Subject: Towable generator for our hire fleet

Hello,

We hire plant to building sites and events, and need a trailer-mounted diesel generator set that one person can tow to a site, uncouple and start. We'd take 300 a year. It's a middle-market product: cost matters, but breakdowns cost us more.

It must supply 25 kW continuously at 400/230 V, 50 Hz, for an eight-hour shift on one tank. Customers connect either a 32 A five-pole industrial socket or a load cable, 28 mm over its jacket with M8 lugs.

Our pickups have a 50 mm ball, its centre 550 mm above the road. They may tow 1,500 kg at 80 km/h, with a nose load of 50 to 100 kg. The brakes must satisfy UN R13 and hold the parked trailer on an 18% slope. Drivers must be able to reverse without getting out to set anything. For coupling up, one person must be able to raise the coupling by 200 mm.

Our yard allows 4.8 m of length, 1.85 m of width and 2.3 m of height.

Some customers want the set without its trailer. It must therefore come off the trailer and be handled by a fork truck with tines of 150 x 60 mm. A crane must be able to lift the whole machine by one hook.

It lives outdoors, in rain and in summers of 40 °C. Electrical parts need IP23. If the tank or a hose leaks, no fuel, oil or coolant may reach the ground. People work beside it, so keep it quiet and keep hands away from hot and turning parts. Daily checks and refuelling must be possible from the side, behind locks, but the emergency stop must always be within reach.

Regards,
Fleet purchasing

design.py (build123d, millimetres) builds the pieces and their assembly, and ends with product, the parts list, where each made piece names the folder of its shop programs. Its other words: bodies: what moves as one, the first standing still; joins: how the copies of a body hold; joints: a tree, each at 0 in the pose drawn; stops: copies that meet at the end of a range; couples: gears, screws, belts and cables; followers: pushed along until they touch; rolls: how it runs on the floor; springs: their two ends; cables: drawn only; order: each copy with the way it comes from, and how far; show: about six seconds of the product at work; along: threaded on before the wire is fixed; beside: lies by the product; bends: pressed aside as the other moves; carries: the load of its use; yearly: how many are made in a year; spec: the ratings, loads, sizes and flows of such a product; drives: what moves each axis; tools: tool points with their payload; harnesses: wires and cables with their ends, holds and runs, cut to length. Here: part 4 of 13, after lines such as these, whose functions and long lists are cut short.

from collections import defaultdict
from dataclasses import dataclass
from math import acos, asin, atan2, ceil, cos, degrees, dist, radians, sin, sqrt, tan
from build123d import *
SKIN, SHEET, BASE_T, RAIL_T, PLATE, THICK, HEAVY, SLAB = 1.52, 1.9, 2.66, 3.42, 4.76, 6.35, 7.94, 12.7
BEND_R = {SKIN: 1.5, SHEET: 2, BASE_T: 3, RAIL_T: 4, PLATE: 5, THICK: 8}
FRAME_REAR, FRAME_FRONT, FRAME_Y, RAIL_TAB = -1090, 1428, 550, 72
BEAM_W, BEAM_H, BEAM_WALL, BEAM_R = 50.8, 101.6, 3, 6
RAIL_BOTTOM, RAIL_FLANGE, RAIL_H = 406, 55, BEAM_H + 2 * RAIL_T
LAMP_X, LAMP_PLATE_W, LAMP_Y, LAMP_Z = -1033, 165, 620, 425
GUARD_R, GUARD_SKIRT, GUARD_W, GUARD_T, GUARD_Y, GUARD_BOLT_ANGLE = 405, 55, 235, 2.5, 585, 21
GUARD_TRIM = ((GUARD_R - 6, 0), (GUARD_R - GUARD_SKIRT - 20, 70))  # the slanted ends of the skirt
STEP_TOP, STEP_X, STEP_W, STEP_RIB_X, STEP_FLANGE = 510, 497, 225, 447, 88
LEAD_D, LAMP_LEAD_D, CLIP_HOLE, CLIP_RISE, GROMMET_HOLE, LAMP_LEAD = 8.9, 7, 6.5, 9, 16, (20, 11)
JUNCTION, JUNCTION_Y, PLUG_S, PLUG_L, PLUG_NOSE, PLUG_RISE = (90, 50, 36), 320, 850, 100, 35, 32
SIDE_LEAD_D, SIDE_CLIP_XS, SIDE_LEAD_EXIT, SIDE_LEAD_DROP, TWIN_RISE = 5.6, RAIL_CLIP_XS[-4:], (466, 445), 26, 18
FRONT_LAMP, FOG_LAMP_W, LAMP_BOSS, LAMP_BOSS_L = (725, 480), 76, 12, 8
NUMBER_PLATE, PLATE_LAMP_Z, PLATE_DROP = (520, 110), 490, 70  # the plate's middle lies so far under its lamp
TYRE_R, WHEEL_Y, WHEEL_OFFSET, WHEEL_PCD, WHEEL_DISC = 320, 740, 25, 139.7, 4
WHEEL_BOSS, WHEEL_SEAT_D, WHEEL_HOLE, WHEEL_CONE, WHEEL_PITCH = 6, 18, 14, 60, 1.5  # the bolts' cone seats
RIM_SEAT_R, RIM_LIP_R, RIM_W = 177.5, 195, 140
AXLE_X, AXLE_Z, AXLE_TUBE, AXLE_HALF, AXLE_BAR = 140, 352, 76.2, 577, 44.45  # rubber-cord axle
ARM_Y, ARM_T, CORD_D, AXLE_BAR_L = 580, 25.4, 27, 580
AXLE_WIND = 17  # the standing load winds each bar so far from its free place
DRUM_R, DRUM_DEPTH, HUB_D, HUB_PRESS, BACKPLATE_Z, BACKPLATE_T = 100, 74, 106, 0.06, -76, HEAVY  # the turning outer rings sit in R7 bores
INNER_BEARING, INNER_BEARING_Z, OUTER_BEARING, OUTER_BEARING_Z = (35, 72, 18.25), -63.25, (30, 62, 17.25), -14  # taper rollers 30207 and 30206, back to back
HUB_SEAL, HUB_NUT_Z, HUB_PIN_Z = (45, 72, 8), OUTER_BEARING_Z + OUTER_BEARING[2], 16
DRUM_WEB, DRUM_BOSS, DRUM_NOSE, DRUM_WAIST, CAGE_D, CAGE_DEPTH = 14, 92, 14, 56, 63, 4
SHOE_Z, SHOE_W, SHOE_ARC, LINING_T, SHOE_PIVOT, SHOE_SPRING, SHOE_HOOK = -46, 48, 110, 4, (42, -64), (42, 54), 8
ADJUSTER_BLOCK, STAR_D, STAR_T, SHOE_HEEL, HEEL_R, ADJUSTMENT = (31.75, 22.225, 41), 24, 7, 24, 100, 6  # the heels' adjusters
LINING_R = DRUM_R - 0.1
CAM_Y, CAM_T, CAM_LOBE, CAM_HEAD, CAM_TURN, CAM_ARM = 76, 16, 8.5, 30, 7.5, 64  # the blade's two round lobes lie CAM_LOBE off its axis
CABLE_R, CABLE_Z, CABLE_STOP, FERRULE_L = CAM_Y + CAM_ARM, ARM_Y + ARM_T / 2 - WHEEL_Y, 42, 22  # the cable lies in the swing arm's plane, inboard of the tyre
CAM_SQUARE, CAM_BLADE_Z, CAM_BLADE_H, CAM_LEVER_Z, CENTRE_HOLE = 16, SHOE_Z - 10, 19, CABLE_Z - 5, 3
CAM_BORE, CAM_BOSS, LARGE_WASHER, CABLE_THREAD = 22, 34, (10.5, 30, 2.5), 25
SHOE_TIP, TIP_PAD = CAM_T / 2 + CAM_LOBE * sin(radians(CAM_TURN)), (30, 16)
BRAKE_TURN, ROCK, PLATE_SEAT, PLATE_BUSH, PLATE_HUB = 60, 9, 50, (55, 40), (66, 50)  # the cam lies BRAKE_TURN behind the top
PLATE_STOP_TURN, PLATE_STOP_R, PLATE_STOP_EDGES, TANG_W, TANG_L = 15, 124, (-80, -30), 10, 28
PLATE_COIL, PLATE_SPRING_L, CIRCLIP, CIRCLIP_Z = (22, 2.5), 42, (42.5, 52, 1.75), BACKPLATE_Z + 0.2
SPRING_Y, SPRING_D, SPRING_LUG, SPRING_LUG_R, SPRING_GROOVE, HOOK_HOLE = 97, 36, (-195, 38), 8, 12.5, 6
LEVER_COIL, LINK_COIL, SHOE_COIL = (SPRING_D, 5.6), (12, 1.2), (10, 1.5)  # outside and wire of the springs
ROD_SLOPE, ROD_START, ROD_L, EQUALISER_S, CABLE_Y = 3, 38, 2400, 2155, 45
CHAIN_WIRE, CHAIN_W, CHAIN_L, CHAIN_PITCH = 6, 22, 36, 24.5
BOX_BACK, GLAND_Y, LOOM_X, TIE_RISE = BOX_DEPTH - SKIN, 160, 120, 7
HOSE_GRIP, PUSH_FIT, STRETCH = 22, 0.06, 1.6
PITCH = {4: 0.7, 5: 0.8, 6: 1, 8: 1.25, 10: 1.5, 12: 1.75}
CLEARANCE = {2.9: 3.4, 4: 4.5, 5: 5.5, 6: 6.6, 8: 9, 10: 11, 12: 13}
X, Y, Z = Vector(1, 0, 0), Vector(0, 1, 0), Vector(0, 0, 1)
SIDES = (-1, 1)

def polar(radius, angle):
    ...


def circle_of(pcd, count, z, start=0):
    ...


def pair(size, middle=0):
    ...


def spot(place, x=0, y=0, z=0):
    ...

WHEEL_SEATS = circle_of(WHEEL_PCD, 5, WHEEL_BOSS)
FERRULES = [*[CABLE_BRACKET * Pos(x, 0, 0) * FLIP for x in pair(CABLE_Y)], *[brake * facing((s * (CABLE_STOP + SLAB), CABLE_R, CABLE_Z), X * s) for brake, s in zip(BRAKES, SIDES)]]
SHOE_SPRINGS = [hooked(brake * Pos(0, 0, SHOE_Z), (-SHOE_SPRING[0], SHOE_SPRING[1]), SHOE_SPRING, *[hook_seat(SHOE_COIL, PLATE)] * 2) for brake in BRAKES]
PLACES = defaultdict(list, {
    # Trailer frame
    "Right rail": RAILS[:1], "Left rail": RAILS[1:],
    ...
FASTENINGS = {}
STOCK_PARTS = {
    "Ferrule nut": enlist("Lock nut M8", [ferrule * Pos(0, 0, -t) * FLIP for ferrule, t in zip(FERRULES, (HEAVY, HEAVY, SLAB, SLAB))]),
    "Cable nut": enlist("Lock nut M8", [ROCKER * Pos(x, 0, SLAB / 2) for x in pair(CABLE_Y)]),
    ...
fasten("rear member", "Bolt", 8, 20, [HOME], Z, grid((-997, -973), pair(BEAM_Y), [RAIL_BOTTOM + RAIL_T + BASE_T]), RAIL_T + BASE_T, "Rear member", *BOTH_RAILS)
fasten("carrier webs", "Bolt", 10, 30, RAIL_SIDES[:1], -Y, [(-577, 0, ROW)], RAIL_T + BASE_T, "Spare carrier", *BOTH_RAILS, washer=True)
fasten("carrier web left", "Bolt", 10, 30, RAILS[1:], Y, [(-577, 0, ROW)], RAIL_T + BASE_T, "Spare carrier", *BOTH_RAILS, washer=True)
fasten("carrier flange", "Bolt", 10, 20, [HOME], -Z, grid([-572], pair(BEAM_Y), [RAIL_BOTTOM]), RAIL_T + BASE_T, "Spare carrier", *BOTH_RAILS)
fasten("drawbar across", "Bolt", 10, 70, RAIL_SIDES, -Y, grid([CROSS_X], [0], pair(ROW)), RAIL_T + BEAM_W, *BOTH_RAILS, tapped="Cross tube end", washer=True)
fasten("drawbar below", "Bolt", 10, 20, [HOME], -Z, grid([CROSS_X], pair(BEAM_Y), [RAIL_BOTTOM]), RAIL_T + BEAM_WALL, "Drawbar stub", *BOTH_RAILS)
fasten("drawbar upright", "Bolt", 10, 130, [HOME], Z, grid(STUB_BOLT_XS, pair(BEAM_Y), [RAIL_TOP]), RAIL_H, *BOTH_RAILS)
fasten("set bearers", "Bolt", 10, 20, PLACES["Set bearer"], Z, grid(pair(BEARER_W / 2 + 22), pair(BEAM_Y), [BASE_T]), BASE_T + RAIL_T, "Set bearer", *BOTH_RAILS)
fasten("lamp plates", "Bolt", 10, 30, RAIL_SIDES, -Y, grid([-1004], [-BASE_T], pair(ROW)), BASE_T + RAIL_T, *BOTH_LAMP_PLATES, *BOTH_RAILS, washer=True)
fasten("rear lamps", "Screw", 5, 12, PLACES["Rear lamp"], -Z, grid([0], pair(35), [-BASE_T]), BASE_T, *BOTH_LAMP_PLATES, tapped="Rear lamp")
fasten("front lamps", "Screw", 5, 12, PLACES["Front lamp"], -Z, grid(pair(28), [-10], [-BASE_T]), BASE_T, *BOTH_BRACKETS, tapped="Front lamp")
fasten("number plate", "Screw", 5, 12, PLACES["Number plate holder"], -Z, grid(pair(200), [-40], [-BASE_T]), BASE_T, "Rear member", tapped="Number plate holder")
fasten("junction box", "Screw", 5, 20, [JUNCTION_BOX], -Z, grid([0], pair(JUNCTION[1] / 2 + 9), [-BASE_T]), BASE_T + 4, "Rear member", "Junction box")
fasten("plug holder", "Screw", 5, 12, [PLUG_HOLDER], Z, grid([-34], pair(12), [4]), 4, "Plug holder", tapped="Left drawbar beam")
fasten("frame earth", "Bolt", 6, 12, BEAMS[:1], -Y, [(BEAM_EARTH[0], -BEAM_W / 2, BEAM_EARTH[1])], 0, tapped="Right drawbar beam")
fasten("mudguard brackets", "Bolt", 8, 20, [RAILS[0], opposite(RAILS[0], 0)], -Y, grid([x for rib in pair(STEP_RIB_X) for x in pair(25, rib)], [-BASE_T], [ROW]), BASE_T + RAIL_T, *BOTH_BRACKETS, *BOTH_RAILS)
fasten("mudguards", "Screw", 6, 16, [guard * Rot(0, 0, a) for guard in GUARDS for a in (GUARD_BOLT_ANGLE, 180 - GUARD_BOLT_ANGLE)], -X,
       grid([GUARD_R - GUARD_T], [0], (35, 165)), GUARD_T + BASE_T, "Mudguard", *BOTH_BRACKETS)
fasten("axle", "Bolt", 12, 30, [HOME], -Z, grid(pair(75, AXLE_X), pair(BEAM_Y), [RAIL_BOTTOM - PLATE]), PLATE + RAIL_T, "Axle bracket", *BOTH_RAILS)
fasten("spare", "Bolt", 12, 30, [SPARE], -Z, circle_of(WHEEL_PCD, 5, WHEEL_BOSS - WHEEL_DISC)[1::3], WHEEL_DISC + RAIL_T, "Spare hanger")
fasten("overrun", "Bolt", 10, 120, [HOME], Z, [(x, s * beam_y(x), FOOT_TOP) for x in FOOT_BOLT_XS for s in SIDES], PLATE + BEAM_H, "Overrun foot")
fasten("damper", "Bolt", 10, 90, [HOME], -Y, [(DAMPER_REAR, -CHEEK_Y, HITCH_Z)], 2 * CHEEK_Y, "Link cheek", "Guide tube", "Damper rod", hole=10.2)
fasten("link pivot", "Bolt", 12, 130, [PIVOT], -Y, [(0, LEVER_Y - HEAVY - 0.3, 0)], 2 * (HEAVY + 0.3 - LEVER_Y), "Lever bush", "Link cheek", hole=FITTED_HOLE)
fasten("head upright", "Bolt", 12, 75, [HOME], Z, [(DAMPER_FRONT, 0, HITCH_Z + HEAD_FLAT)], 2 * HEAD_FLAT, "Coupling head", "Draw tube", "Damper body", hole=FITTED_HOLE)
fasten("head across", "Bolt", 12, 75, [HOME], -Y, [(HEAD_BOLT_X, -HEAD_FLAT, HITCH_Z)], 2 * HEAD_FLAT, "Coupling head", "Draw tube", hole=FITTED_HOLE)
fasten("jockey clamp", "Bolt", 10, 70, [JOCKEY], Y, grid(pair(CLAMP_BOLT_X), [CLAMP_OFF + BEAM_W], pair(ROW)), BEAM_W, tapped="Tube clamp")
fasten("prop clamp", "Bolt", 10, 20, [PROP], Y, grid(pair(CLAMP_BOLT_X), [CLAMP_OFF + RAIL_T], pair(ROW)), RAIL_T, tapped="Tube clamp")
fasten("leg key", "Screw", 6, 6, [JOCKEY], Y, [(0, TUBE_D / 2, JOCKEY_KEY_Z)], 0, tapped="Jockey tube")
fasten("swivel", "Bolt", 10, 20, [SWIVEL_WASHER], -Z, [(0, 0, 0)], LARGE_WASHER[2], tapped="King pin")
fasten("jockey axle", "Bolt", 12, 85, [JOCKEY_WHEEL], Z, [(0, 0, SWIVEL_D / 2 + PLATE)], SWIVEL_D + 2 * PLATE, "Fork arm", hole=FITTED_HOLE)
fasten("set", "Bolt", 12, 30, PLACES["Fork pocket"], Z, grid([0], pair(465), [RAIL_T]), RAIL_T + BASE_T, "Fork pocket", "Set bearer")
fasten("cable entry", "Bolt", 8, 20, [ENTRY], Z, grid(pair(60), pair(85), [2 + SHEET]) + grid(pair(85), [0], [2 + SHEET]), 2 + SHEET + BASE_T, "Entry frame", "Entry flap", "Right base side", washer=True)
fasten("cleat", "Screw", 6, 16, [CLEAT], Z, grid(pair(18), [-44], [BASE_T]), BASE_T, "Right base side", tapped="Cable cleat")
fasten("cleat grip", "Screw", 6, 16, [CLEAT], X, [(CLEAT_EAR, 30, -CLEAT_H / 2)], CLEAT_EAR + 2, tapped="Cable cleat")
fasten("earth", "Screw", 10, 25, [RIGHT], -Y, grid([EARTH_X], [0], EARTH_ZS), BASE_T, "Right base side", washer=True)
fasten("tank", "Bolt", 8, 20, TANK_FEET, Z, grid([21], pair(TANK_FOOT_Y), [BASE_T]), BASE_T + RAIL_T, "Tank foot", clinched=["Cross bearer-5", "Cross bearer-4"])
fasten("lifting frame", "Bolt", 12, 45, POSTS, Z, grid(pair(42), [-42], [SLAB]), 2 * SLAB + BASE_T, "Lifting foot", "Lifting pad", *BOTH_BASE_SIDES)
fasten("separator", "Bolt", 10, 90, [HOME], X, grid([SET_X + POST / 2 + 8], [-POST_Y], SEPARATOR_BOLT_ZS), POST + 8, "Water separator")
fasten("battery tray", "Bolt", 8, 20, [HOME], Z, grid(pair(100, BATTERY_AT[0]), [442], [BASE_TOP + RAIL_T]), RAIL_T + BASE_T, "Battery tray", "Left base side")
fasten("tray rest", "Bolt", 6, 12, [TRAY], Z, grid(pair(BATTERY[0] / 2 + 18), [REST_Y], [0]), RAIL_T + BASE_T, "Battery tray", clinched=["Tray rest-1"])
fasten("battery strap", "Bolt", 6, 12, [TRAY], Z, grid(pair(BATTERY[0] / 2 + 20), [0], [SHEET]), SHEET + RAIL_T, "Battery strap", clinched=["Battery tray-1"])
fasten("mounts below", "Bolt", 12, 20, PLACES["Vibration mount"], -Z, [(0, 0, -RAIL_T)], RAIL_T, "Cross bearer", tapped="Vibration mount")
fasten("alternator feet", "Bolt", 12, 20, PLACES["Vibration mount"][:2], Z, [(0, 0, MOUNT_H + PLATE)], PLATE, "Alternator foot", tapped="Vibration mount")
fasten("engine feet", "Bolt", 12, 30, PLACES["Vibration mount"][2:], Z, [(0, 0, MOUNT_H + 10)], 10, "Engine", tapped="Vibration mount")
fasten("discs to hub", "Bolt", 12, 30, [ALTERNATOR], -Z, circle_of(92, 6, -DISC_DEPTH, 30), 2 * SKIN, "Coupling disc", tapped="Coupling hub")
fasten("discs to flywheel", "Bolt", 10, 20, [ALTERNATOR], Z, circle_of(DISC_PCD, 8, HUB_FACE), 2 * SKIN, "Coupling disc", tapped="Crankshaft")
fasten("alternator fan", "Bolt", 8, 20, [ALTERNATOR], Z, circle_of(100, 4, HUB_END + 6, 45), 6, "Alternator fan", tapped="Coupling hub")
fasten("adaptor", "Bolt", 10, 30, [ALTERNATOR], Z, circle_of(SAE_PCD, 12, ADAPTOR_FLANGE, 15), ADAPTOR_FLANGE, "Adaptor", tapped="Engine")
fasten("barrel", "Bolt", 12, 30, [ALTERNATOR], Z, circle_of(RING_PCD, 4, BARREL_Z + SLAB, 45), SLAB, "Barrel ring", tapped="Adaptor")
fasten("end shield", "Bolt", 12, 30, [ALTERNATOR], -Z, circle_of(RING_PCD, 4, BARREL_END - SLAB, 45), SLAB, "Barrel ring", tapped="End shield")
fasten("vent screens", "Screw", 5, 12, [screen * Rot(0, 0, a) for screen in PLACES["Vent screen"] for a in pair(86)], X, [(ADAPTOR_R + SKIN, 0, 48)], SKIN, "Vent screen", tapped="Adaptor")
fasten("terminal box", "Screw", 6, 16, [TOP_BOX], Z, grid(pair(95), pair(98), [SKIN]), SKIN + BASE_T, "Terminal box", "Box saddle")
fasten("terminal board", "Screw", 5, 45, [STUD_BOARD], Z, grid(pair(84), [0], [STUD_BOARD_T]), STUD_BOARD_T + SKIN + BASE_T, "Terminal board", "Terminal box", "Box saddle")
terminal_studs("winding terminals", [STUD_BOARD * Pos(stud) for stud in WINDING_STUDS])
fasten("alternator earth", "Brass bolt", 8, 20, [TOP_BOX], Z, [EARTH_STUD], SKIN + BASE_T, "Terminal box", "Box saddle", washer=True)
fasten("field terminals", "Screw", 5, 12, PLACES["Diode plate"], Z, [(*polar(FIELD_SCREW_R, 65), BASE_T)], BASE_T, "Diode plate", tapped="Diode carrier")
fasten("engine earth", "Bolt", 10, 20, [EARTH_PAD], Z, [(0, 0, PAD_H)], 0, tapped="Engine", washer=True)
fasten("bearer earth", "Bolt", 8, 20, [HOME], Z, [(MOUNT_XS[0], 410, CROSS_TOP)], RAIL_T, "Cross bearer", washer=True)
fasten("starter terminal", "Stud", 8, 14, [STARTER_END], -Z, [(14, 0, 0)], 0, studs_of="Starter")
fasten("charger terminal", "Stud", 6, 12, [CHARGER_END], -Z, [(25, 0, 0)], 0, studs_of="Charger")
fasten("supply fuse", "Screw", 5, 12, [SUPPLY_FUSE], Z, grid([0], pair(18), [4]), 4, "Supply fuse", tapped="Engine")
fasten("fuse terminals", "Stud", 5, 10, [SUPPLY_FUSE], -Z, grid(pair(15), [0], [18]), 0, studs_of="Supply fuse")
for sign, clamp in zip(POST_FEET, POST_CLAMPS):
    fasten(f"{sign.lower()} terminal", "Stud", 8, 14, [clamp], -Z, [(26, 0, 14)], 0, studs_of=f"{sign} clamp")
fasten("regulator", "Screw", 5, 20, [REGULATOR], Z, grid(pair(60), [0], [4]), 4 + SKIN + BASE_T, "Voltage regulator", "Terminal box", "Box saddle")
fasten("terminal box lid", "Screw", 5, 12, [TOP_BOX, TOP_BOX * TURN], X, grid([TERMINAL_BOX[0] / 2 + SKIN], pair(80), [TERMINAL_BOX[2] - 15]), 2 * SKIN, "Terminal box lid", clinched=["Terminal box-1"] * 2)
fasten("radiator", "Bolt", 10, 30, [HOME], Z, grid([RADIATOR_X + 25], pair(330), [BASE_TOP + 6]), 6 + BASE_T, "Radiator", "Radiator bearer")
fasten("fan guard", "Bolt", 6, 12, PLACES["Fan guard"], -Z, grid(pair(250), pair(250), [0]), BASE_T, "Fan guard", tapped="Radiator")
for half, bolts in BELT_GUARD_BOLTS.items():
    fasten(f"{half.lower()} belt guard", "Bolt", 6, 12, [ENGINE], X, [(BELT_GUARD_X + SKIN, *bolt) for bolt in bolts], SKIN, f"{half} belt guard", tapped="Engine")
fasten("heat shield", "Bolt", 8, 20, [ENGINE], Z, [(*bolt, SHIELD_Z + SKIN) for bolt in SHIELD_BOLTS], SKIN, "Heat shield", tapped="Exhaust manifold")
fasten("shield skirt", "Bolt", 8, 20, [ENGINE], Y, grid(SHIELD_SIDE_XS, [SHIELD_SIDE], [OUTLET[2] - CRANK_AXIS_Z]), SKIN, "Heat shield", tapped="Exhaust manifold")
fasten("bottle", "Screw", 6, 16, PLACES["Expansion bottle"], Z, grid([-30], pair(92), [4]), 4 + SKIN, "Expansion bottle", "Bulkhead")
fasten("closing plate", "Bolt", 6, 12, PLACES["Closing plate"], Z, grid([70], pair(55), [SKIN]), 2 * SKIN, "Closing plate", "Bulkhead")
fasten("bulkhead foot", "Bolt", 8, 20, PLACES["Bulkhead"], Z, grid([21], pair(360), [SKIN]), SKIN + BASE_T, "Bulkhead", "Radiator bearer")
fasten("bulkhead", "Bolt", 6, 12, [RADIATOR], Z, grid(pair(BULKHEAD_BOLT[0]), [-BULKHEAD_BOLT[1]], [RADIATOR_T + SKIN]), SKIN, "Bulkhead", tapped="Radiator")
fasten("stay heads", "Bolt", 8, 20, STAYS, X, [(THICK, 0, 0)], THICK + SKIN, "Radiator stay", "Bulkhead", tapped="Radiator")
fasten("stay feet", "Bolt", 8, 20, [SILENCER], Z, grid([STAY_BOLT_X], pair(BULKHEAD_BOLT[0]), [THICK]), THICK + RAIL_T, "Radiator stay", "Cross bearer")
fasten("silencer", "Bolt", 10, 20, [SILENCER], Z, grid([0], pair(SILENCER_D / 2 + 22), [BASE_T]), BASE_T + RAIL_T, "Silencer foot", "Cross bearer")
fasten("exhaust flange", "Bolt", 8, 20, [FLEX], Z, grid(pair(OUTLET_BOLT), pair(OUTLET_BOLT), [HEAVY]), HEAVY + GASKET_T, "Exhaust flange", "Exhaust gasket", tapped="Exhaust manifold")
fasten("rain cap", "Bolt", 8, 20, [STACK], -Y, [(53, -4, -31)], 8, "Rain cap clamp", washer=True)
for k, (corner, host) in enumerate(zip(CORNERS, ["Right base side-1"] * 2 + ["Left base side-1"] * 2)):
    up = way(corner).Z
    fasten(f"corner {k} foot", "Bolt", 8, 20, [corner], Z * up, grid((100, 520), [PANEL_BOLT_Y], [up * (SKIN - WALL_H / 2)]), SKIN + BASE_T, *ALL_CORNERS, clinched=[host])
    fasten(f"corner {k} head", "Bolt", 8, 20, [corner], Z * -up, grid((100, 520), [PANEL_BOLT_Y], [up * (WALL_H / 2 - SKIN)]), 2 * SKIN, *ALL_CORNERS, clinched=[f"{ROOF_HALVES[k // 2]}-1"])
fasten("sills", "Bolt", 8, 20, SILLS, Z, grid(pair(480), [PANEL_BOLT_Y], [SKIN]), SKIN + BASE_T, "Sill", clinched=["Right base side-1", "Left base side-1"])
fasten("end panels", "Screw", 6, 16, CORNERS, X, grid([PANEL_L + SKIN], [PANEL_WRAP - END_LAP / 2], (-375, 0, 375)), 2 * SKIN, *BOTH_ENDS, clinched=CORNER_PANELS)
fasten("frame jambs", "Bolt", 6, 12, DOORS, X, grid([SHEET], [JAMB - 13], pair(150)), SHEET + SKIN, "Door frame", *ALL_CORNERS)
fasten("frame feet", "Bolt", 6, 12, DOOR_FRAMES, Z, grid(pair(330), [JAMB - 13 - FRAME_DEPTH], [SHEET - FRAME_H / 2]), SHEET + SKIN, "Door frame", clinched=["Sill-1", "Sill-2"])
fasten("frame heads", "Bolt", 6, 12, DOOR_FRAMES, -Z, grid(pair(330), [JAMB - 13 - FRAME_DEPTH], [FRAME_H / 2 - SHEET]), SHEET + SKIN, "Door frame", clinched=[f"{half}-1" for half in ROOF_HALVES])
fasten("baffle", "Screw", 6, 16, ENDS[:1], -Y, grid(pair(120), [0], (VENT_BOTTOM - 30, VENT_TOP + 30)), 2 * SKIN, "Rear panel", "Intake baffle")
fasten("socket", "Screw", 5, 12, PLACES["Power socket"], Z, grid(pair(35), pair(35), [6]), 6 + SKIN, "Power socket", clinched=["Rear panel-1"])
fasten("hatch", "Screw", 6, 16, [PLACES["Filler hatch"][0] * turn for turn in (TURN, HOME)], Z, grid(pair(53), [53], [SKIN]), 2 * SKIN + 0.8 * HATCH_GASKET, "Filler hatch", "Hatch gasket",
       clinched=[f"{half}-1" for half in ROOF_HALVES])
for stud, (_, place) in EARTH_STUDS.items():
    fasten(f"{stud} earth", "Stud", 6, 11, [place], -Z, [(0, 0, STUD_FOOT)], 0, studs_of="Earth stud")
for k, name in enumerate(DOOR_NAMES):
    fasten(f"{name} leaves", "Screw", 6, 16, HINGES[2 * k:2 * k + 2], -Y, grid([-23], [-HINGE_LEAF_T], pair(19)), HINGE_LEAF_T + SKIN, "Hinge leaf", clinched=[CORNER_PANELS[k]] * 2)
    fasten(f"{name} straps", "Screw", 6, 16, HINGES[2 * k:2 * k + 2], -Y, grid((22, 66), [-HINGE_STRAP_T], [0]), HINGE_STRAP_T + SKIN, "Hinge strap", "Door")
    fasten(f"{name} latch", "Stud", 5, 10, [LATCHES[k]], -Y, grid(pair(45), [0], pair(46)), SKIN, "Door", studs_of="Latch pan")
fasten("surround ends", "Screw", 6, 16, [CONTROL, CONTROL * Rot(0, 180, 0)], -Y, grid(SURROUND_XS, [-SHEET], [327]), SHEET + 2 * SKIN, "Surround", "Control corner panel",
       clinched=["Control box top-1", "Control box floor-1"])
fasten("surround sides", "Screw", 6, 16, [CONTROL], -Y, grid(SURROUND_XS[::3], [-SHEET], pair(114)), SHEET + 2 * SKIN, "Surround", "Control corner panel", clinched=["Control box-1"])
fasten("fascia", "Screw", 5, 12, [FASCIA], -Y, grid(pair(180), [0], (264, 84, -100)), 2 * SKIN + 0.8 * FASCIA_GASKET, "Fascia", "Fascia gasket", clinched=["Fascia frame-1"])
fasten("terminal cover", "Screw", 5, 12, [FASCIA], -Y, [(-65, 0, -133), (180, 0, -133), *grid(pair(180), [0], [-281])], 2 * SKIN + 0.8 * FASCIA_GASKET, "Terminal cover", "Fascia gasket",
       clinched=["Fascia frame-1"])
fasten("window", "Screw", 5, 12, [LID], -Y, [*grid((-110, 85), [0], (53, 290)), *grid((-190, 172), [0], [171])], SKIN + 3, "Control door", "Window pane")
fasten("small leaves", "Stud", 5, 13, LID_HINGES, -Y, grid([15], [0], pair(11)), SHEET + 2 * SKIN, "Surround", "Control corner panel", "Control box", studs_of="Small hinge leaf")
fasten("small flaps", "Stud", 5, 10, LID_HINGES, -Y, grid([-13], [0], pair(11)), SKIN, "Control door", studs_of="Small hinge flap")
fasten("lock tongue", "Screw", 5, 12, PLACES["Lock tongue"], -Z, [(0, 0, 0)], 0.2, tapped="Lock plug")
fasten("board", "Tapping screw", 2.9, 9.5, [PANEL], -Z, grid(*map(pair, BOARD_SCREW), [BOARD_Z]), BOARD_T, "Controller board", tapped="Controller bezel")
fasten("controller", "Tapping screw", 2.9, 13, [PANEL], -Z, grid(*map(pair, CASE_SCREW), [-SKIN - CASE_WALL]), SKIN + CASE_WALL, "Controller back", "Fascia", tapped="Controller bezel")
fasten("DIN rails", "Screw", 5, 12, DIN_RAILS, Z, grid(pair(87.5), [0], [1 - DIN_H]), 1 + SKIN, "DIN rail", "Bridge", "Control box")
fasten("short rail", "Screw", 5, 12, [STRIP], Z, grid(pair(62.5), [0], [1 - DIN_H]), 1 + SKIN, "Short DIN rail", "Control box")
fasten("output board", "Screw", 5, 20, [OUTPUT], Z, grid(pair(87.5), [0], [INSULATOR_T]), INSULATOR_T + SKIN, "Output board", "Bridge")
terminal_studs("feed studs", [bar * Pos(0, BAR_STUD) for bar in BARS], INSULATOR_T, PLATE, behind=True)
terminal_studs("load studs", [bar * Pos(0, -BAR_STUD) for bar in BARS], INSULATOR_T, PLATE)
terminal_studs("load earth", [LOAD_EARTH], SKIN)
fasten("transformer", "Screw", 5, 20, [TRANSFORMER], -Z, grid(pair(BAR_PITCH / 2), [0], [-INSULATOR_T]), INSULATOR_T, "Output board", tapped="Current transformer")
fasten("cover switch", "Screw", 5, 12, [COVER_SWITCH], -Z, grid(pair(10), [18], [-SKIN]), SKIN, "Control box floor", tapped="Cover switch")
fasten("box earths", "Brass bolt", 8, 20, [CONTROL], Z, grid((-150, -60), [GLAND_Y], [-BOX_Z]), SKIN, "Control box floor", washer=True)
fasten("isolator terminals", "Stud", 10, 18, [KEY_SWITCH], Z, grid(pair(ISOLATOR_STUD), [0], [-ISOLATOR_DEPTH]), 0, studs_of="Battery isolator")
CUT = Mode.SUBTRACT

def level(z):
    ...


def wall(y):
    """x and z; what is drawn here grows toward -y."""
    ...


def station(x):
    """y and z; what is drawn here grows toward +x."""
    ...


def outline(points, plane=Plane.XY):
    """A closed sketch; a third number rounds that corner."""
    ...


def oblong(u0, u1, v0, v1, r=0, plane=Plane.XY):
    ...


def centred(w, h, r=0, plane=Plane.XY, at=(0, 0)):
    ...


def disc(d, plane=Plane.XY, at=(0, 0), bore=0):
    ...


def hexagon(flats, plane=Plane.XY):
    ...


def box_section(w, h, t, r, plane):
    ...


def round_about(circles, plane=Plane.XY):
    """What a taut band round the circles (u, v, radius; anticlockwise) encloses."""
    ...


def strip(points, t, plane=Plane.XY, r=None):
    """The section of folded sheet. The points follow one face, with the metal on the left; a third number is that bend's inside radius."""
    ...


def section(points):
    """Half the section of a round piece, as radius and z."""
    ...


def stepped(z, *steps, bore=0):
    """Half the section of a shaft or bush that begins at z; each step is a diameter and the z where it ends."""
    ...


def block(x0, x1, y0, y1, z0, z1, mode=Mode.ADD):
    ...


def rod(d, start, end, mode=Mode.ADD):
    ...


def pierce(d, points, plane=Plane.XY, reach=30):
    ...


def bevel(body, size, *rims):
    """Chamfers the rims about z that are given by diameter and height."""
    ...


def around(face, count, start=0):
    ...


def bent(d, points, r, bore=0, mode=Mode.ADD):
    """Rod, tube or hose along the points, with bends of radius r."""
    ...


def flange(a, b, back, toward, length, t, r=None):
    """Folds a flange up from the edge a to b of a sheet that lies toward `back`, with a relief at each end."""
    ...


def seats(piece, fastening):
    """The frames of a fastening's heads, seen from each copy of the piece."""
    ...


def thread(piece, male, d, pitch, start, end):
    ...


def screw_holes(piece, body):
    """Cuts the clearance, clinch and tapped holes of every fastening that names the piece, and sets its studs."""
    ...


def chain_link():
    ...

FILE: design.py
def chain_shackle():
    """A dee shackle with its screw pin"""
    r, bow, pin = (CHAIN_W - CHAIN_WIRE) / 2, (CHAIN_L - CHAIN_W) / 2, -14
    with BuildPart() as p:
        revolve(disc(CHAIN_WIRE, station(bow), (-r, 0)), Axis((bow, 0, 0), Z), 180)
        for s in SIDES:
            rod(CHAIN_WIRE, (pin, s * r, 0), (bow, s * r, 0))
            rod(15, (pin, s * r - 3.5, 0), (pin, s * r + 3.5, 0))
        rod(8, (pin, -r - 10, 0), (pin, r, 0))
    return p.part


def make_chain(links, shackles=()):
    with BuildPart() as p:
        add([*[place * chain_link() for place in links], *[place * chain_shackle() for place in shackles]])
    return p.part


def lamp_plate_blank():
    top, bottom = 45, -105
    with BuildPart() as p:
        extrude(outline([(0, top), (-LAMP_PLATE_W, top, 10), (-LAMP_PLATE_W, bottom), (0, bottom)], station(0)), BASE_T)
        flange((0, 0, -top), (0, 0, top), -Y, X, 48, BASE_T)
        flange((BASE_T, -LAMP_PLATE_W, bottom), (BASE_T, 0, bottom), Z, -X, 20, BASE_T)
    return p.part


def make_right_lamp_plate():
    with BuildPart() as p:
        add(lamp_plate_blank())
        screw_holes("Right lamp plate", p)
    return p.part


def make_left_lamp_plate():
    with BuildPart() as p:
        mirror(lamp_plate_blank(), Plane.XZ)
        screw_holes("Left lamp plate", p)
    return p.part


def make_rear_lamp():
    with BuildPart() as p:
        extrude(centred(100, 100, 8), 14)
        extrude(oblong(-48, 48, -15, 48, 8, level(14)), 18)
        fillet(p.edges().group_by(Axis.Z)[-1], 4)
        screw_holes("Rear lamp", p)
    return p.part


def make_front_lamp():
    """Its lead is moulded into a boss that reaches through the sheet behind it"""
    with BuildPart() as p:
        extrude(centred(90, 40, 8), 12)
        fillet(p.edges().group_by(Axis.Z)[-1], 3)
        extrude(disc(LAMP_BOSS), -LAMP_BOSS_L)
        screw_holes("Front lamp", p)
    return p.part


def make_number_plate_holder():
    """A frame for a plate of 520 x 110, under the hood of its lamp, with the rear fog lamp at its off-side end"""
    (width, height), middle, t = NUMBER_PLATE, (0, -PLATE_DROP), 14
    with BuildPart() as p:
        extrude(centred(width + 8, height + 8, 8, at=middle), t)
        extrude(centred(width + 1, height + 1, 5, level(t), middle), -2, mode=CUT)
        extrude(centred(width, height, 5, at=middle), t - 4.5, mode=CUT)
        extrude([disc(20, at=tuple(seat.position)[:2]) for seat in seats("Number plate holder", FASTENINGS["number plate"])], t - 2)
        extrude(outline([(-12, 0), (-12, 36), (6, 36, 10), (16, t), (16, 0)], station(0)), 45, both=True)
        extrude(centred(FOG_LAMP_W, height - 20, 8, level(4), (-(width + FOG_LAMP_W) / 2 - 2, -PLATE_DROP)), 18)
        extrude(disc(LAMP_BOSS), -LAMP_BOSS_L)
        screw_holes("Number plate holder", p)
    return p.part


def make_lighting_plug():
    """ISO 1724, seven poles"""
    with BuildPart() as p:
        revolve(section([(0, 0), (PLUG_NOSE / 2, 0, 1), (PLUG_NOSE / 2, 36), (21, 36), (21, 70, 10), (10, 84), (10, PLUG_L, 2), (0, PLUG_L)]), Axis.Z)
        pierce(4.8, [(0, 0), *circle_of(20, 6, 0)], reach=18)
    return p.part


def make_plug_holder():
    """A blind socket that keeps the parked plug dry"""
    with BuildPart() as p:
        extrude(oblong(-44, 20, -21, 21, 4), 4)
        block(-18, 20, -10, 10, 0, PLUG_RISE)
        rod(PLUG_NOSE + 7, (-18, 0, PLUG_RISE), (20, 0, PLUG_RISE))
        rod(PLUG_NOSE - PUSH_FIT, (-15, 0, PLUG_RISE), (20, 0, PLUG_RISE), CUT)
        screw_holes("Plug holder", p)
    return p.part


def make_junction_box():
    """Potted, with an eight-way, a three-way and two two-way sockets in front, and a four-way socket at each end"""
    length, width, height = JUNCTION
    with BuildPart() as p:
        extrude(centred(length, width, 5), height)
        fillet(p.edges().group_by(Axis.Z)[-1], 3)
        extrude(centred(24, width + 34, 6), 4)
        screw_holes("Junction box", p)
    return p.part


def barbed_foot(wall_t):
    """It is pushed into a hole"""
    r = CLIP_HOLE / 2
    revolve(section([(0, -wall_t - 5), (r - 1, -wall_t - 5), (r + 0.5, -wall_t), (r - 0.1, -wall_t), (r - 0.1, 0), (8, 0), (8, 1.5), (0, 1.5)]), Axis.Z)
    block(-5, 5, -0.8, 0.8, -wall_t - 5, -0.5, CUT)


def make_cable_clip(d, wall_t=RAIL_T):
    eyes = [(d, CLIP_RISE), (SIDE_LEAD_D, TWIN_RISE)]
    with BuildPart() as p:
        barbed_foot(wall_t)
        rod(8, (0, 0, 0), (0, 0, CLIP_RISE))
        extrude([disc(bore + 3, station(0), (0, rise)) for bore, rise in eyes], 5, both=True)
        for bore, rise in eyes:
            pierce(bore, [(0, rise)], station(0))
    return p.part


def make_tie_saddle(wall_t):
    with BuildPart() as p:
        barbed_foot(wall_t)
        extrude(strip([(6, 1), (6, TIE_RISE), (-6, TIE_RISE), (-6, 1)], 2, wall(0), 0.5), 3, both=True)
    return p.part


def make_beam_tie():
    """It lies aslant round the beam and the lighting lead."""
    y, z, t = BEAM_W / 2 - BEAM_R, BEAM_H / 2 - BEAM_R, 1.6
    bundle = [(y, -z, BEAM_R), (y, z, BEAM_R), (-y, z, BEAM_R), (-(BEAM_W + LEAD_D) / 2, -30, LEAD_D / 2), (-y, -z, BEAM_R)]
    with BuildPart() as p:
        extrude(round_about([(u, v, r + t) for u, v, r in bundle], station(0)) - round_about(bundle, station(0)), 40, both=True)
        extrude(outline([(-36, -60), (-27, -60), (36, 60), (27, 60)], wall(0)), BEAM_W, both=True, mode=Mode.INTERSECT)
    return p.part


def make_open_grommet(hole, bore, wall_t):
    r, lip = hole / 2, hole / 2 + 3
    with BuildPart() as p:
        revolve(section([(bore / 2, -wall_t - 3, 1), (r - 0.5, -wall_t - 3), (r + 0.8, -wall_t), (r, -wall_t), (r, 0), (lip, 0), (lip, 2, 1), (bore / 2, 2, 1)]), Axis.Z)
    return p.part


def mudguard_section():
    shoulder, skirt_r = 30, GUARD_R - GUARD_SKIRT
    return strip([(GUARD_R, 0), (GUARD_R, GUARD_W, shoulder), (skirt_r + 14, GUARD_W), (skirt_r + 9, GUARD_W + 3), (skirt_r, GUARD_W + 3)], GUARD_T, Plane.XZ, 3)


def make_mudguard():
    tip, heel = GUARD_TRIM
    with BuildPart() as p:
        revolve(mudguard_section(), Axis.Z, 180)
        extrude([outline([(s * x, y) for x, y in (tip, heel, (heel[0], -5), (tip[0], -5))]) for s in SIDES], GUARD_W + 10, mode=CUT)
        screw_holes("Mudguard", p)
    return p.part


def mudguard_bracket_blank():
    """A step beside the mudguard: one flange lies on the rail, one on the mudguard's crown."""
    top, seat = STEP_TOP - TYRE_R, Vector(polar(GUARD_R, GUARD_BOLT_ANGLE))
    tangent = Vector(polar(1, GUARD_BOLT_ANGLE + 90))
    knee, toe = seat + tangent * ((top - seat.Y) / tangent.Y), seat - tangent * 14
    with BuildPart() as p:
        extrude(strip([(STEP_X, top - 55), (STEP_X, top), (knee.X, knee.Y), (toe.X, toe.Y)], BASE_T, wall(-BEND_R[BASE_T] - BASE_T)), STEP_W)
        flange((402, 0, top), (STEP_X - 11, 0, top), -Y, -Z, STEP_FLANGE, BASE_T)
        pierce(GROMMET_HOLE + 7, [(SIDE_LEAD_EXIT[0], SIDE_LEAD_EXIT[1] - TYRE_R)], wall(0), 5)
        pierce(LAMP_BOSS + 1, [(FRAME_Y - FRONT_LAMP[0], FRONT_LAMP[1] - TYRE_R)], station(STEP_X), 5)
    return p.part


def make_mudguard_bracket_a():
    with BuildPart() as p:
        add(mudguard_bracket_blank())
        screw_holes("Mudguard bracket A", p)
    return p.part


def make_mudguard_bracket_b():
    with BuildPart() as p:
        mirror(mudguard_bracket_blank(), Plane.XZ)
        screw_holes("Mudguard bracket B", p)
    return p.part


def make_step_gusset():
    """Welded under the step and to its flange, between the two bolts"""
    length, depth = STEP_W - 20, STEP_FLANGE - 8
    with BuildPart() as p:
        extrude(outline([(0, -4), (4, 0), (length, 0), (length, -12, 3), (12, -depth, 3), (0, -depth)], wall(-BASE_T / 2)), -BASE_T)
    return p.part


def make_wheel_chock():
    height, width = 200, 120
    with BuildPart() as p:
        extrude(outline([(-130, 0), (125, 0), (0, height + 10, 12)], wall(width / 2)), width)
        for y in (width / 2, 3 - width / 2 + 55):
            extrude(outline([(-119, 5), (115, 5), (0, height - 2, 8)], wall(y)), 58, mode=CUT)
        for x in (-30, 30):
            extrude(outline([(x + 28, 2), (x + 33, 2), (x / 2 - 45, 130 + x * 0.8), (x / 2 - 48, 126 + x * 0.8)], wall(width / 2 - 4)), width - 8)
    return p.part


# ================================================================ axle, brakes and wheels


def make_axle_tube():
    with BuildPart() as p:
        extrude(box_section(AXLE_TUBE, AXLE_TUBE, PLATE, 2 * PLATE, wall(0)), AXLE_HALF, both=True)
    return p.part


def make_axle_bracket():
    top, bottom, half = RAIL_BOTTOM - AXLE_Z, -55, 100
    with BuildPart() as p:
        extrude(strip([(RAIL_FLANGE, top), (0, top), (0, bottom)], PLATE, station(0)), half, both=True)
        for s in SIDES:
            extrude(outline([(s * 55, bottom), (s * half, bottom), (s * half, 25)], wall(10)), 20, mode=CUT)
        extrude(centred(AXLE_TUBE + 0.2, AXLE_TUBE + 0.2, 2 * PLATE, wall(10)), 20, mode=CUT)
        screw_holes("Axle bracket", p)
    return p.part


def make_cable_bracket():
    with BuildPart() as p:
        extrude(oblong(*pair(CABLE_Y + 18), -18, 70, 8), HEAVY)
        pierce(10.8, [(0, 0)])
        pierce(9, [(x, 0) for x in pair(CABLE_Y)])
    return p.part


def make_rubber_cord():
    """70 Shore A, drawn free. It goes in rolled flat and frozen, and thaws to fill 93% of its pocket at 24% squeeze: that springs the bar and holds it in the tube."""
    with BuildPart() as p:
        Cylinder(CORD_D / 2, 2 * ARM_Y - 0.2)
    return p.part


def make_torsion_bar():
    with BuildPart() as p:
        extrude(centred(AXLE_BAR, AXLE_BAR, 3), -AXLE_BAR_L)
    return p.part


def swing_arm_blank():
    """Its tail carries the backplate's stop, and ends in the abutment of the cable's sheath."""
    stub, front, back = (-AXLE_X, TYRE_R - AXLE_Z), -CABLE_STOP, -CABLE_STOP - SLAB
    tail = [(-12, 38), (-24, 60), (front, 90, 30), (front, CABLE_R + 13, 3), (back, CABLE_R + 13, 3), (back, CABLE_R - 15, 5), (-126, 106, 10), (-39, -23)]
    with BuildPart() as p:
        extrude(round_about([(0, 0, 57), (*stub, 46)]), ARM_T)
        extrude(Pos(stub) * Rot(0, 0, BRAKE_TURN) * outline(tail), ARM_T)
        extrude(Rot(0, 0, 45 - AXLE_WIND) * centred(AXLE_BAR + 0.2, AXLE_BAR + 0.2, 3), ARM_T, mode=CUT)
        pierce(40.2, [stub])
    return p.part


def make_swing_arm():
    seat = PLACES["Swing arm"][0].inverse() * FERRULES[2]
    with BuildPart() as p:
        add(swing_arm_blank())
        rod(CLEARANCE[8], seat.position, spot(seat, z=-SLAB), CUT)
    return p.part


def make_stub_axle():
    """The standing inner rings slide on: their seats are g6."""
    arm, collar, neck, tip = ARM_Y - WHEEL_Y, BACKPLATE_Z - BACKPLATE_T, HUB_NUT_Z - 3, HUB_PIN_Z + 6.5
    inner, outer = INNER_BEARING[0] - 0.01, OUTER_BEARING[0] - 0.01
    with BuildPart() as p:
        revolve(stepped(arm, (40, arm + ARM_T), (PLATE_SEAT - 0.1, collar), (HUB_SEAL[0], CIRCLIP_Z), (CIRCLIP[0], CIRCLIP_Z + 1.85),
                        (HUB_SEAL[0], INNER_BEARING_Z), (inner, INNER_BEARING_Z + INNER_BEARING[2] + 1), (34, OUTER_BEARING_Z - 2), (outer, neck), (21.7, neck + 3), (24, tip)), Axis.Z)
        bevel(p, 1, (40, arm), (HUB_SEAL[0], INNER_BEARING_Z), (outer, neck), (24, tip))
        for plane in (wall(0), station(0)):
            pierce(4, [(0, HUB_PIN_Z)], plane)
        thread("Stub axle", True, 24, 1.5, (0, 0, tip), (0, 0, neck + 3))
    return p.part


def make_backplate():
    """Running forward, its horn bears on the stop; backing, its tang meets the stop's tang inside the spring."""
    heel, tip, seat = PLATE_STOP_EDGES[0], PLATE_STOP_EDGES[1] + TANG_L, PLATE_STOP_EDGES[1] + PLATE_SPRING_L
    low, high = pair(TANG_W / 2, PLATE_STOP_R)
    with BuildPart() as p:
        extrude(disc(2 * DRUM_R + 20, bore=HUB_SEAL[0] + 0.8), BACKPLATE_T / 2, both=True)
        for turn, horn in ((0, [(tip, low, 1), (tip, high, 1), (seat, high), (seat, high + 7), (seat + 22, high + 7, 8), (70, 80), (seat, 100), (seat, low)]),
                           (ROCK, [(heel, 70), (heel, high + 3, 2), (heel - 16, high + 3, 8), (-108, 15)])):
            extrude(Rot(0, 0, PLATE_STOP_TURN + turn) * outline(horn), BACKPLATE_T / 2, both=True)
        pierce(12.2, [(x, SHOE_PIVOT[1]) for x in pair(SHOE_PIVOT[0])])
        pierce(CAM_BOSS + 0.2, [(0, CAM_Y)])
        pierce(13, [(x, SHOE_PIVOT[1]) for x in pair(SHOE_HEEL - STAR_T / 2)])  # a cranked adjusting lever turns the star wheels through these
    return p.part


def make_plate_hub():
    with BuildPart() as p:
        extrude(disc(PLATE_HUB[0], bore=PLATE_BUSH[0]), PLATE_HUB[1])
        bevel(p, 1, (PLATE_HUB[0], 0), (PLATE_BUSH[0], 0))
    return p.part


def make_plate_bush():
    with BuildPart() as p:
        extrude(disc(PLATE_BUSH[0] + 0.08, bore=PLATE_SEAT), PLATE_BUSH[1])
        chamfer(p.edges().filter_by(GeomType.CIRCLE), 0.6)
    return p.part


def make_circlip():
    """DIN 471, as it sits in its groove."""
    bore, outside, t = CIRCLIP
    with BuildPart() as p:
        extrude(disc(outside, bore=bore), t)
        block(-2, 2, 0, outside, 0, t, CUT)
        pierce(2.5, [(x, (bore + outside) / 4 - 0.5) for x in pair(5)])
    return p.part


def make_plate_stop():
    """Welded on the swing arm, it takes the brake's torque either way."""
    (heel, seat), foot, top = PLATE_STOP_EDGES, ARM_Y + ARM_T - WHEEL_Y - BACKPLATE_Z + BACKPLATE_T / 2, PLATE_COIL[0] / 2 + 1
    with BuildPart() as p:
        extrude(outline([(heel, foot), (seat, foot), (seat, top), (heel, top, 4)]), HEAVY / 2, both=True)
        extrude(oblong(seat, seat + TANG_L, *pair(TANG_W / 2)), HEAVY / 2, both=True)
    return p.part


def make_plate_spring():
    """With 13 N m it puts the backplate back on its forward stop, and holds it there until the linings bite."""
    outside, wire = PLATE_COIL
    with BuildPart() as p:
        extrude(disc(outside, bore=outside - 2 * wire), PLATE_SPRING_L)
    return p.part


def make_anchor_pin():
    shoulder = SHOE_Z + PLATE / 2 + 0.2
    with BuildPart() as p:
        revolve(stepped(BACKPLATE_Z - BACKPLATE_T, (12, BACKPLATE_Z), (18, SHOE_Z - PLATE / 2), (12, shoulder), (7.7, shoulder + 3), (10, shoulder + 14)), Axis.Z)
        bevel(p, 1, (10, shoulder + 14), (12, BACKPLATE_Z - BACKPLATE_T))
        thread("Anchor pin", True, 10, PITCH[10], (0, 0, shoulder + 14), (0, 0, shoulder + 3))
    return p.part

def make_adjuster_block():
    """Welded to the backplate, it takes the thrust of both heels."""
    (length, width, height), z = ADJUSTER_BLOCK, SHOE_Z - BACKPLATE_Z
    with BuildPart() as p:
        extrude(centred(length, width), height)
        pierce(12, [(0, z)], station(0))
        thread("Adjuster block", False, 12, PITCH[12], (length / 2, 0, z), (-length / 2, 0, z))
    return p.part


def make_adjuster_screw():
    """Screwed out, it moves a shoe's heel along its slot, and so takes up 3 of the lining's wear."""
    with BuildPart() as p:
        revolve(stepped(-15, (12, 0), (STAR_D, STAR_T)), Axis.Z)
        extrude(around(oblong(STAR_D / 2 - 2.5, STAR_D, -1.5, 1.5), 10), STAR_T, mode=CUT)
        thread("Adjuster screw", True, 12, PITCH[12], (0, 0, 0), (0, 0, -15))
    return p.part


def make_cam_boss():
    with BuildPart() as p:
        revolve(stepped(CAM_LEVER_Z + 0.2, (CAM_BOSS, SHOE_Z - 14), bore=CAM_BORE), Axis.Z)
        chamfer(p.edges().filter_by(GeomType.CIRCLE), 0.5)
    return p.part


def brake_cam_blank():
    shoulder, tip = CAM_LEVER_Z - THICK + 0.3, CAM_LEVER_Z - THICK - 17
    with BuildPart() as p:
        revolve(stepped(tip, (10, shoulder - 3), (7.7, shoulder), (CAM_BORE - 0.1, SHOE_Z - 14), (CAM_HEAD, CAM_BLADE_Z + CAM_BLADE_H)), Axis.Z)
        bevel(p, 1, (10, tip))
        revolve(section([(0, tip), (CENTRE_HOLE * tan(radians(30)), tip), (0, tip + CENTRE_HOLE)]), Axis.Z, mode=CUT)
        thread("Brake cam", True, 10, PITCH[10], (0, 0, tip), (0, 0, shoulder - 3))
    return p.part


def cam_blade(plane=Plane.XY):
    return round_about([(0, y, CAM_T / 2) for y in pair(CAM_LOBE)], plane)


def make_brake_cam():
    with BuildPart() as p:
        add(brake_cam_blank())
        extrude(disc(CAM_BOSS, level(CAM_LEVER_Z)) - centred(CAM_SQUARE, CAM_SQUARE, 1, level(CAM_LEVER_Z)), -THICK, mode=CUT)  # the square that the lever drives
        extrude(disc(2 * CAM_HEAD, level(CAM_BLADE_Z)) - cam_blade(level(CAM_BLADE_Z)), CAM_BLADE_H, mode=CUT)  # the blade that spreads the shoes
    return p.part


def make_cam_lever():
    with BuildPart() as p:
        extrude(round_about([(0, 0, 20), (0, CAM_ARM, 11)]), THICK)
        extrude(centred(CAM_SQUARE + 0.2, CAM_SQUARE + 0.2, 0.5), THICK, mode=CUT)
        pierce(8.3, [(0, CAM_ARM)])
    return p.part


def make_large_washer():
    bore, outside, t = LARGE_WASHER
    with BuildPart() as p:
        extrude(disc(outside, bore=bore), t)
    return p.part


def make_cable_ferrule():
    """The threaded end of a brake cable's sheath."""
    with BuildPart() as p:
        revolve(stepped(-CABLE_THREAD, (8, 0), (11, FERRULE_L), bore=3.5), Axis.Z)
        extrude(hexagon(13) - disc(3.5), 5)
        thread("Cable ferrule", True, 8, PITCH[8], (0, 0, -CABLE_THREAD), (0, 0, 0))
    return p.part


def make_cable_nipple():
    """It is swaged on the wire, and swivels in the cam's lever."""
    shoulder = -THICK - 0.3
    with BuildPart() as p:
        revolve(stepped(shoulder - 9, (6, shoulder), (8, 0), (13, 10)), Axis.Z)
        pierce(3, [(0, CABLE_Z - CAM_LEVER_Z)], station(0))
        thread("Cable nipple", True, 6, PITCH[6], (0, 0, shoulder - 9), (0, 0, shoulder))
    return p.part


def make_cable_stud():
    with BuildPart() as p:
        revolve(stepped(-FERRULE_L, (7, 0), (8, CABLE_THREAD)), Axis.Z)
        extrude(hexagon(13), -5)
        thread("Cable stud", True, 8, PITCH[8], (0, 0, CABLE_THREAD), (0, 0, 0))
    return p.part


def make_shoe_web():
    outer = LINING_R - LINING_T - BASE_T
    with BuildPart() as p:
        extrude(disc(2 * outer, level(-PLATE / 2), bore=116), PLATE)
        block(-outer, SHOE_TIP + THICK, -outer, outer, -PLATE, PLATE, CUT)
        block(0, SHOE_SPRING[0] - SHOE_HOOK, 40, SHOE_SPRING[1] + 7, -PLATE, PLATE, CUT)
        extrude(oblong(0, SHOE_HEEL + 6, -outer, -40) - disc(2 * HEEL_R, at=(SHOE_HEEL + HEEL_R, SHOE_PIVOT[1])), PLATE, both=True, mode=CUT)  # the heel rocks on its adjuster
        extrude(round_about([(*SHOE_PIVOT, 6.1), (SHOE_PIVOT[0] - ADJUSTMENT, SHOE_PIVOT[1], 6.1)]), PLATE, both=True, mode=CUT)
        pierce(HOOK_HOLE, [SHOE_SPRING])
    return p.part


def make_shoe_tip():
    """The hard pad that the cam bears on."""
    with BuildPart() as p:
        extrude(centred(*TIP_PAD, 2, station(SHOE_TIP), (CAM_Y, 0)), THICK)
    return p.part


def make_shoe_table():
    outer = LINING_R - LINING_T
    with BuildPart() as p:
        revolve(Rot(0, 0, -SHOE_ARC / 2) * oblong(outer - BASE_T, outer, *pair(SHOE_W / 2), 0, Plane.XZ), Axis.Z, SHOE_ARC)
    return p.part


def make_brake_lining():
    with BuildPart() as p:
        revolve(Rot(0, 0, 3 - SHOE_ARC / 2) * oblong(LINING_R - LINING_T, LINING_R, *pair(SHOE_W / 2), 0, Plane.XZ), Axis.Z, SHOE_ARC - 6)
    return p.part


def tension_spring(d, wire, length, twist=0):
    """A tube for the coils, and the hooks up to the middle of their wire, where the length is taken; the second is twisted so many degrees from the first."""
    r = (d - wire) / 2
    with BuildPart() as p:
        extrude(disc(d, level(2 * r), bore=d - 2 * wire), length - 4 * r)
        for z, back, side in ((0, Z * r, X * r), (length, -Z * r, X.rotate(Axis.Z, twist) * r)):
            bent(wire - 0.1, [Z * z + point for point in (side + back * 2.2, side, -side, back * 1.2 - side)], r - 0.05)
        extrude(disc(2 * d), length, mode=Mode.INTERSECT)
    return p.part


def make_shoe_spring():
    return tension_spring(*SHOE_COIL, SHOE_SPRINGS[0][1])


def drum_skin():
    """The faces that stay as cast: round the rim, and from the web down the boss."""
    rim, boss = DRUM_R + 8, DRUM_BOSS / 2
    return [(rim, -DRUM_DEPTH), (rim + 2, 0)], [(boss + 1, -DRUM_WEB, 5), (boss - 1, -DRUM_DEPTH)]


def make_brake_drum():
    (mouth, corner), (root, boss) = drum_skin()
    inner, outer, shoulder = (INNER_BEARING[1] - HUB_PRESS) / 2, (OUTER_BEARING[1] - HUB_PRESS) / 2, INNER_BEARING_Z + INNER_BEARING[2]
    with BuildPart() as p:
        revolve(section([(outer, DRUM_NOSE), (HUB_D / 2, DRUM_NOSE, 4), (HUB_D / 2, 0), (*corner, 10), mouth, (DRUM_R, -DRUM_DEPTH), (DRUM_R, -DRUM_WEB, 3), root, boss,
                         (inner, -DRUM_DEPTH), (inner, shoulder), (CAGE_D / 2, shoulder), (CAGE_D / 2, shoulder + CAGE_DEPTH), (DRUM_WAIST / 2, shoulder + CAGE_DEPTH),
                         (DRUM_WAIST / 2, OUTER_BEARING_Z), (outer, OUTER_BEARING_Z)]), Axis.Z)
        bevel(p, 1, (2 * inner, -DRUM_DEPTH), (2 * outer, DRUM_NOSE), (2 * DRUM_R, -DRUM_DEPTH))
        pierce(12, WHEEL_SEATS, reach=DRUM_WEB + 1)
        for x, y, _ in WHEEL_SEATS:
            thread("Brake drum", False, 12, WHEEL_PITCH, (x, y, 0), (x, y, -DRUM_WEB))
    return p.part


def make_hub_seal():
    """A lip seal to DIN 3760; the lip is drawn as it stands free."""
    shaft, outside, width = (size / k for size, k in zip(HUB_SEAL, (2, 2, 1)))
    with BuildPart() as p:
        revolve(section([(shaft + 1, 0), (outside + 0.1, 0), (outside + 0.1, width), (outside - 2, width), (outside - 2, 2), (shaft + 3, 2), (shaft + 3, width - 1.5),
                         (shaft + 1, width - 1.5), (shaft - 0.4, width - 3)]), Axis.Z)
    return p.part


def make_spring_pin(d, length):
    """ISO 8752, as it sits in its hole."""
    with BuildPart() as p:
        extrude(disc(d + 0.08, bore=0.6 * d), length)
        block(0, d, -0.2, 0.2, 0, length, CUT)
    return p.part


def make_bearing_ring(size, inner):
    bore, outside, width = size
    parting = bore + 0.32 * (outside - bore)
    with BuildPart() as p:
        extrude(disc(parting, bore=bore) if inner else disc(outside, bore=parting + 0.6), width)
        bevel(p, 0.6, *[(bore if inner else outside, z) for z in (0, width)])
    return p.part


def make_taper_ring(size, inner):
    """The cone, with its rollers, stands on its back face; the cup's back face is uppermost."""
    bore, outside, width = size
    mouth, large, slope = 3.25, outside / 2 - 2.5, tan(radians(14))
    cone = [(bore / 2, 0), (large - 4, 0), (large - 0.05, mouth), (large - 0.05 - (width - 1.25 - mouth) * slope, width - 1.25), (bore / 2, width - 1.25)]
    cup = [(large, mouth), (outside / 2, mouth), (outside / 2, width), (large - (width - mouth) * slope, width)]
    with BuildPart() as p:
        revolve(section(cone if inner else cup), Axis.Z)
        bevel(p, 1, (bore, 0) if inner else (outside, width))
    return p.part


def make_hub_nut():
    """It sets the bearings' end play; six slots and two cross holes let the pin lock it every 30 degrees."""
    with BuildPart() as p:
        extrude(disc(42), 3)
        extrude(hexagon(36), 9)
        extrude(disc(34), 15)
        extrude(around(oblong(0, 20, *pair(2.25), 0, level(9.5)), 6, 30), 6, mode=CUT)
        pierce(24, [(0, 0)])
        thread("Hub nut", False, 24, 1.5, (0, 0, 0), (0, 0, 15))
    return p.part


def make_hub_cap():
    r = (OUTER_BEARING[1] - HUB_PRESS) / 2 + 0.1
    with BuildPart() as p:
        revolve(strip([(r, -11), (r, 3), (r - 3, 6), (r - 3, 18, 5), (0, 18)], 1, Plane.XZ, 1), Axis.Z)
        extrude(disc(2 * r + 5, bore=2 * r - 1), 2)  # bead
    return p.part


def make_rim():
    """A 5.5J x 14 steel wheel: rolled rim, pressed disc, four slots between them. The hub centres it, and the bolts seat in cones on sprung bosses."""
    out, back, well = RIM_W / 2 - WHEEL_OFFSET, -RIM_W / 2 - WHEEL_OFFSET, 160
    with BuildPart() as p:
        revolve(strip([(HUB_D / 2 + 0.05, 0), (98, 0, 8), (112, 30, 12), (138, 30, 14), (well - 7, 4), (well - 7, -18)], WHEEL_DISC, Plane.XZ, 4), Axis.Z)
        for slot in around(oblong(well - 11, well, -20, 25, 0, Plane.XZ), 4, -15):
            revolve(slot, Axis.Z, 42, mode=CUT)
        for rib in around(disc(14, Plane.XZ, (92, 7)), 5, 22):
            revolve(rib, Axis.Z, 28)
        revolve(strip([(RIM_LIP_R, back - 12), (RIM_LIP_R, back), (RIM_SEAT_R, back), (RIM_SEAT_R, -55), (well - 0.5, -40), (well - 0.5, 12), (RIM_SEAT_R, 22),
                       (RIM_SEAT_R, out), (RIM_LIP_R, out), (RIM_LIP_R, out + 12)], 2.5, Plane.XZ, 3), Axis.Z)
        rise, cone = WHEEL_BOSS - WHEEL_DISC, (WHEEL_SEAT_D - WHEEL_HOLE) / 2 / tan(radians(WHEEL_CONE / 2))
        boss = revolve(section([(0, WHEEL_DISC), (16, WHEEL_DISC), (13, WHEEL_BOSS), (0, WHEEL_BOSS)]), Axis.Z, mode=Mode.PRIVATE)
        seat = revolve(section([(0, 0), (13.5, 0), (11, rise), (WHEEL_HOLE / 2, rise), (WHEEL_HOLE / 2, WHEEL_BOSS - cone), (WHEEL_SEAT_D / 2, WHEEL_BOSS), (0, WHEEL_BOSS)]), Axis.Z, mode=Mode.PRIVATE)
        with Locations(*circle_of(WHEEL_PCD, 5, 0)):
            add(boss)
            add(seat, mode=CUT)
    return p.part


def make_wheel_bolt():
    """M12 x 1.5 with the 60 degree cone of DIN 74361; its origin lies in the mouth of the seat."""
    slope, collar, tip = tan(radians(WHEEL_CONE / 2)), 11, -WHEEL_BOSS - DRUM_WEB
    root, top = ((r - WHEEL_SEAT_D / 2) / slope for r in (6, collar))
    with BuildPart() as p:
        revolve(section([(0, tip), (6, tip), (6, root), (collar, top), (0, top)]), Axis.Z)
        extrude(hexagon(17, level(top)), 9)
        thread("Wheel bolt", True, 12, WHEEL_PITCH, (0, 0, root), (0, 0, tip))
    return p.part


def make_tyre():
    """185 R14 C, with four grooves and notched shoulders."""
    bead, notches = RIM_W / 2, 56
    outside = [(RIM_SEAT_R, bead - 14), (RIM_SEAT_R, bead, 3), (RIM_LIP_R + 0.5, bead), (RIM_LIP_R + 2, bead + 13, 3), (250, 99, 110), (TYRE_R - 4, 84, 22), (TYRE_R, 48)]
    inside = [(TYRE_R - 14, 72, 22), (250, 91, 100), (205, 72)]
    grooves = [point for z in (42, 15) for point in ((TYRE_R, z + 3), (TYRE_R - 7, z + 2), (TYRE_R - 7, z - 2), (TYRE_R, z - 3))]
    half = [*inside, *outside, *grooves]
    with BuildPart() as p:
        revolve(section([(r, s * z - WHEEL_OFFSET, *rest) for s in (1, -1) for r, z, *rest in half[::s]]), Axis.Z)
        notch = [outline([(TYRE_R + 2, s * 54 - WHEEL_OFFSET), (TYRE_R - 7, s * 54 - WHEEL_OFFSET), (TYRE_R - 11, s * 76 - WHEEL_OFFSET), (TYRE_R - 30, s * 92 - WHEEL_OFFSET),
                          (TYRE_R + 2, s * 92 - WHEEL_OFFSET)], wall(3)) for s in SIDES]
        extrude([*around(notch[0], notches), *around(notch[1], notches, 180 / notches)], 6, mode=CUT)
    return p.part


def make_tyre_valve():
    with BuildPart() as p:
        rod(11, (RIM_SEAT_R - 2.6, 0, 33), (RIM_SEAT_R - 16, 0, 33))
        bent(7, [(RIM_SEAT_R - 15, 0, 33), (RIM_SEAT_R - 22, 0, 33), (RIM_SEAT_R - 42, 0, 46)], 10)
    return p.part
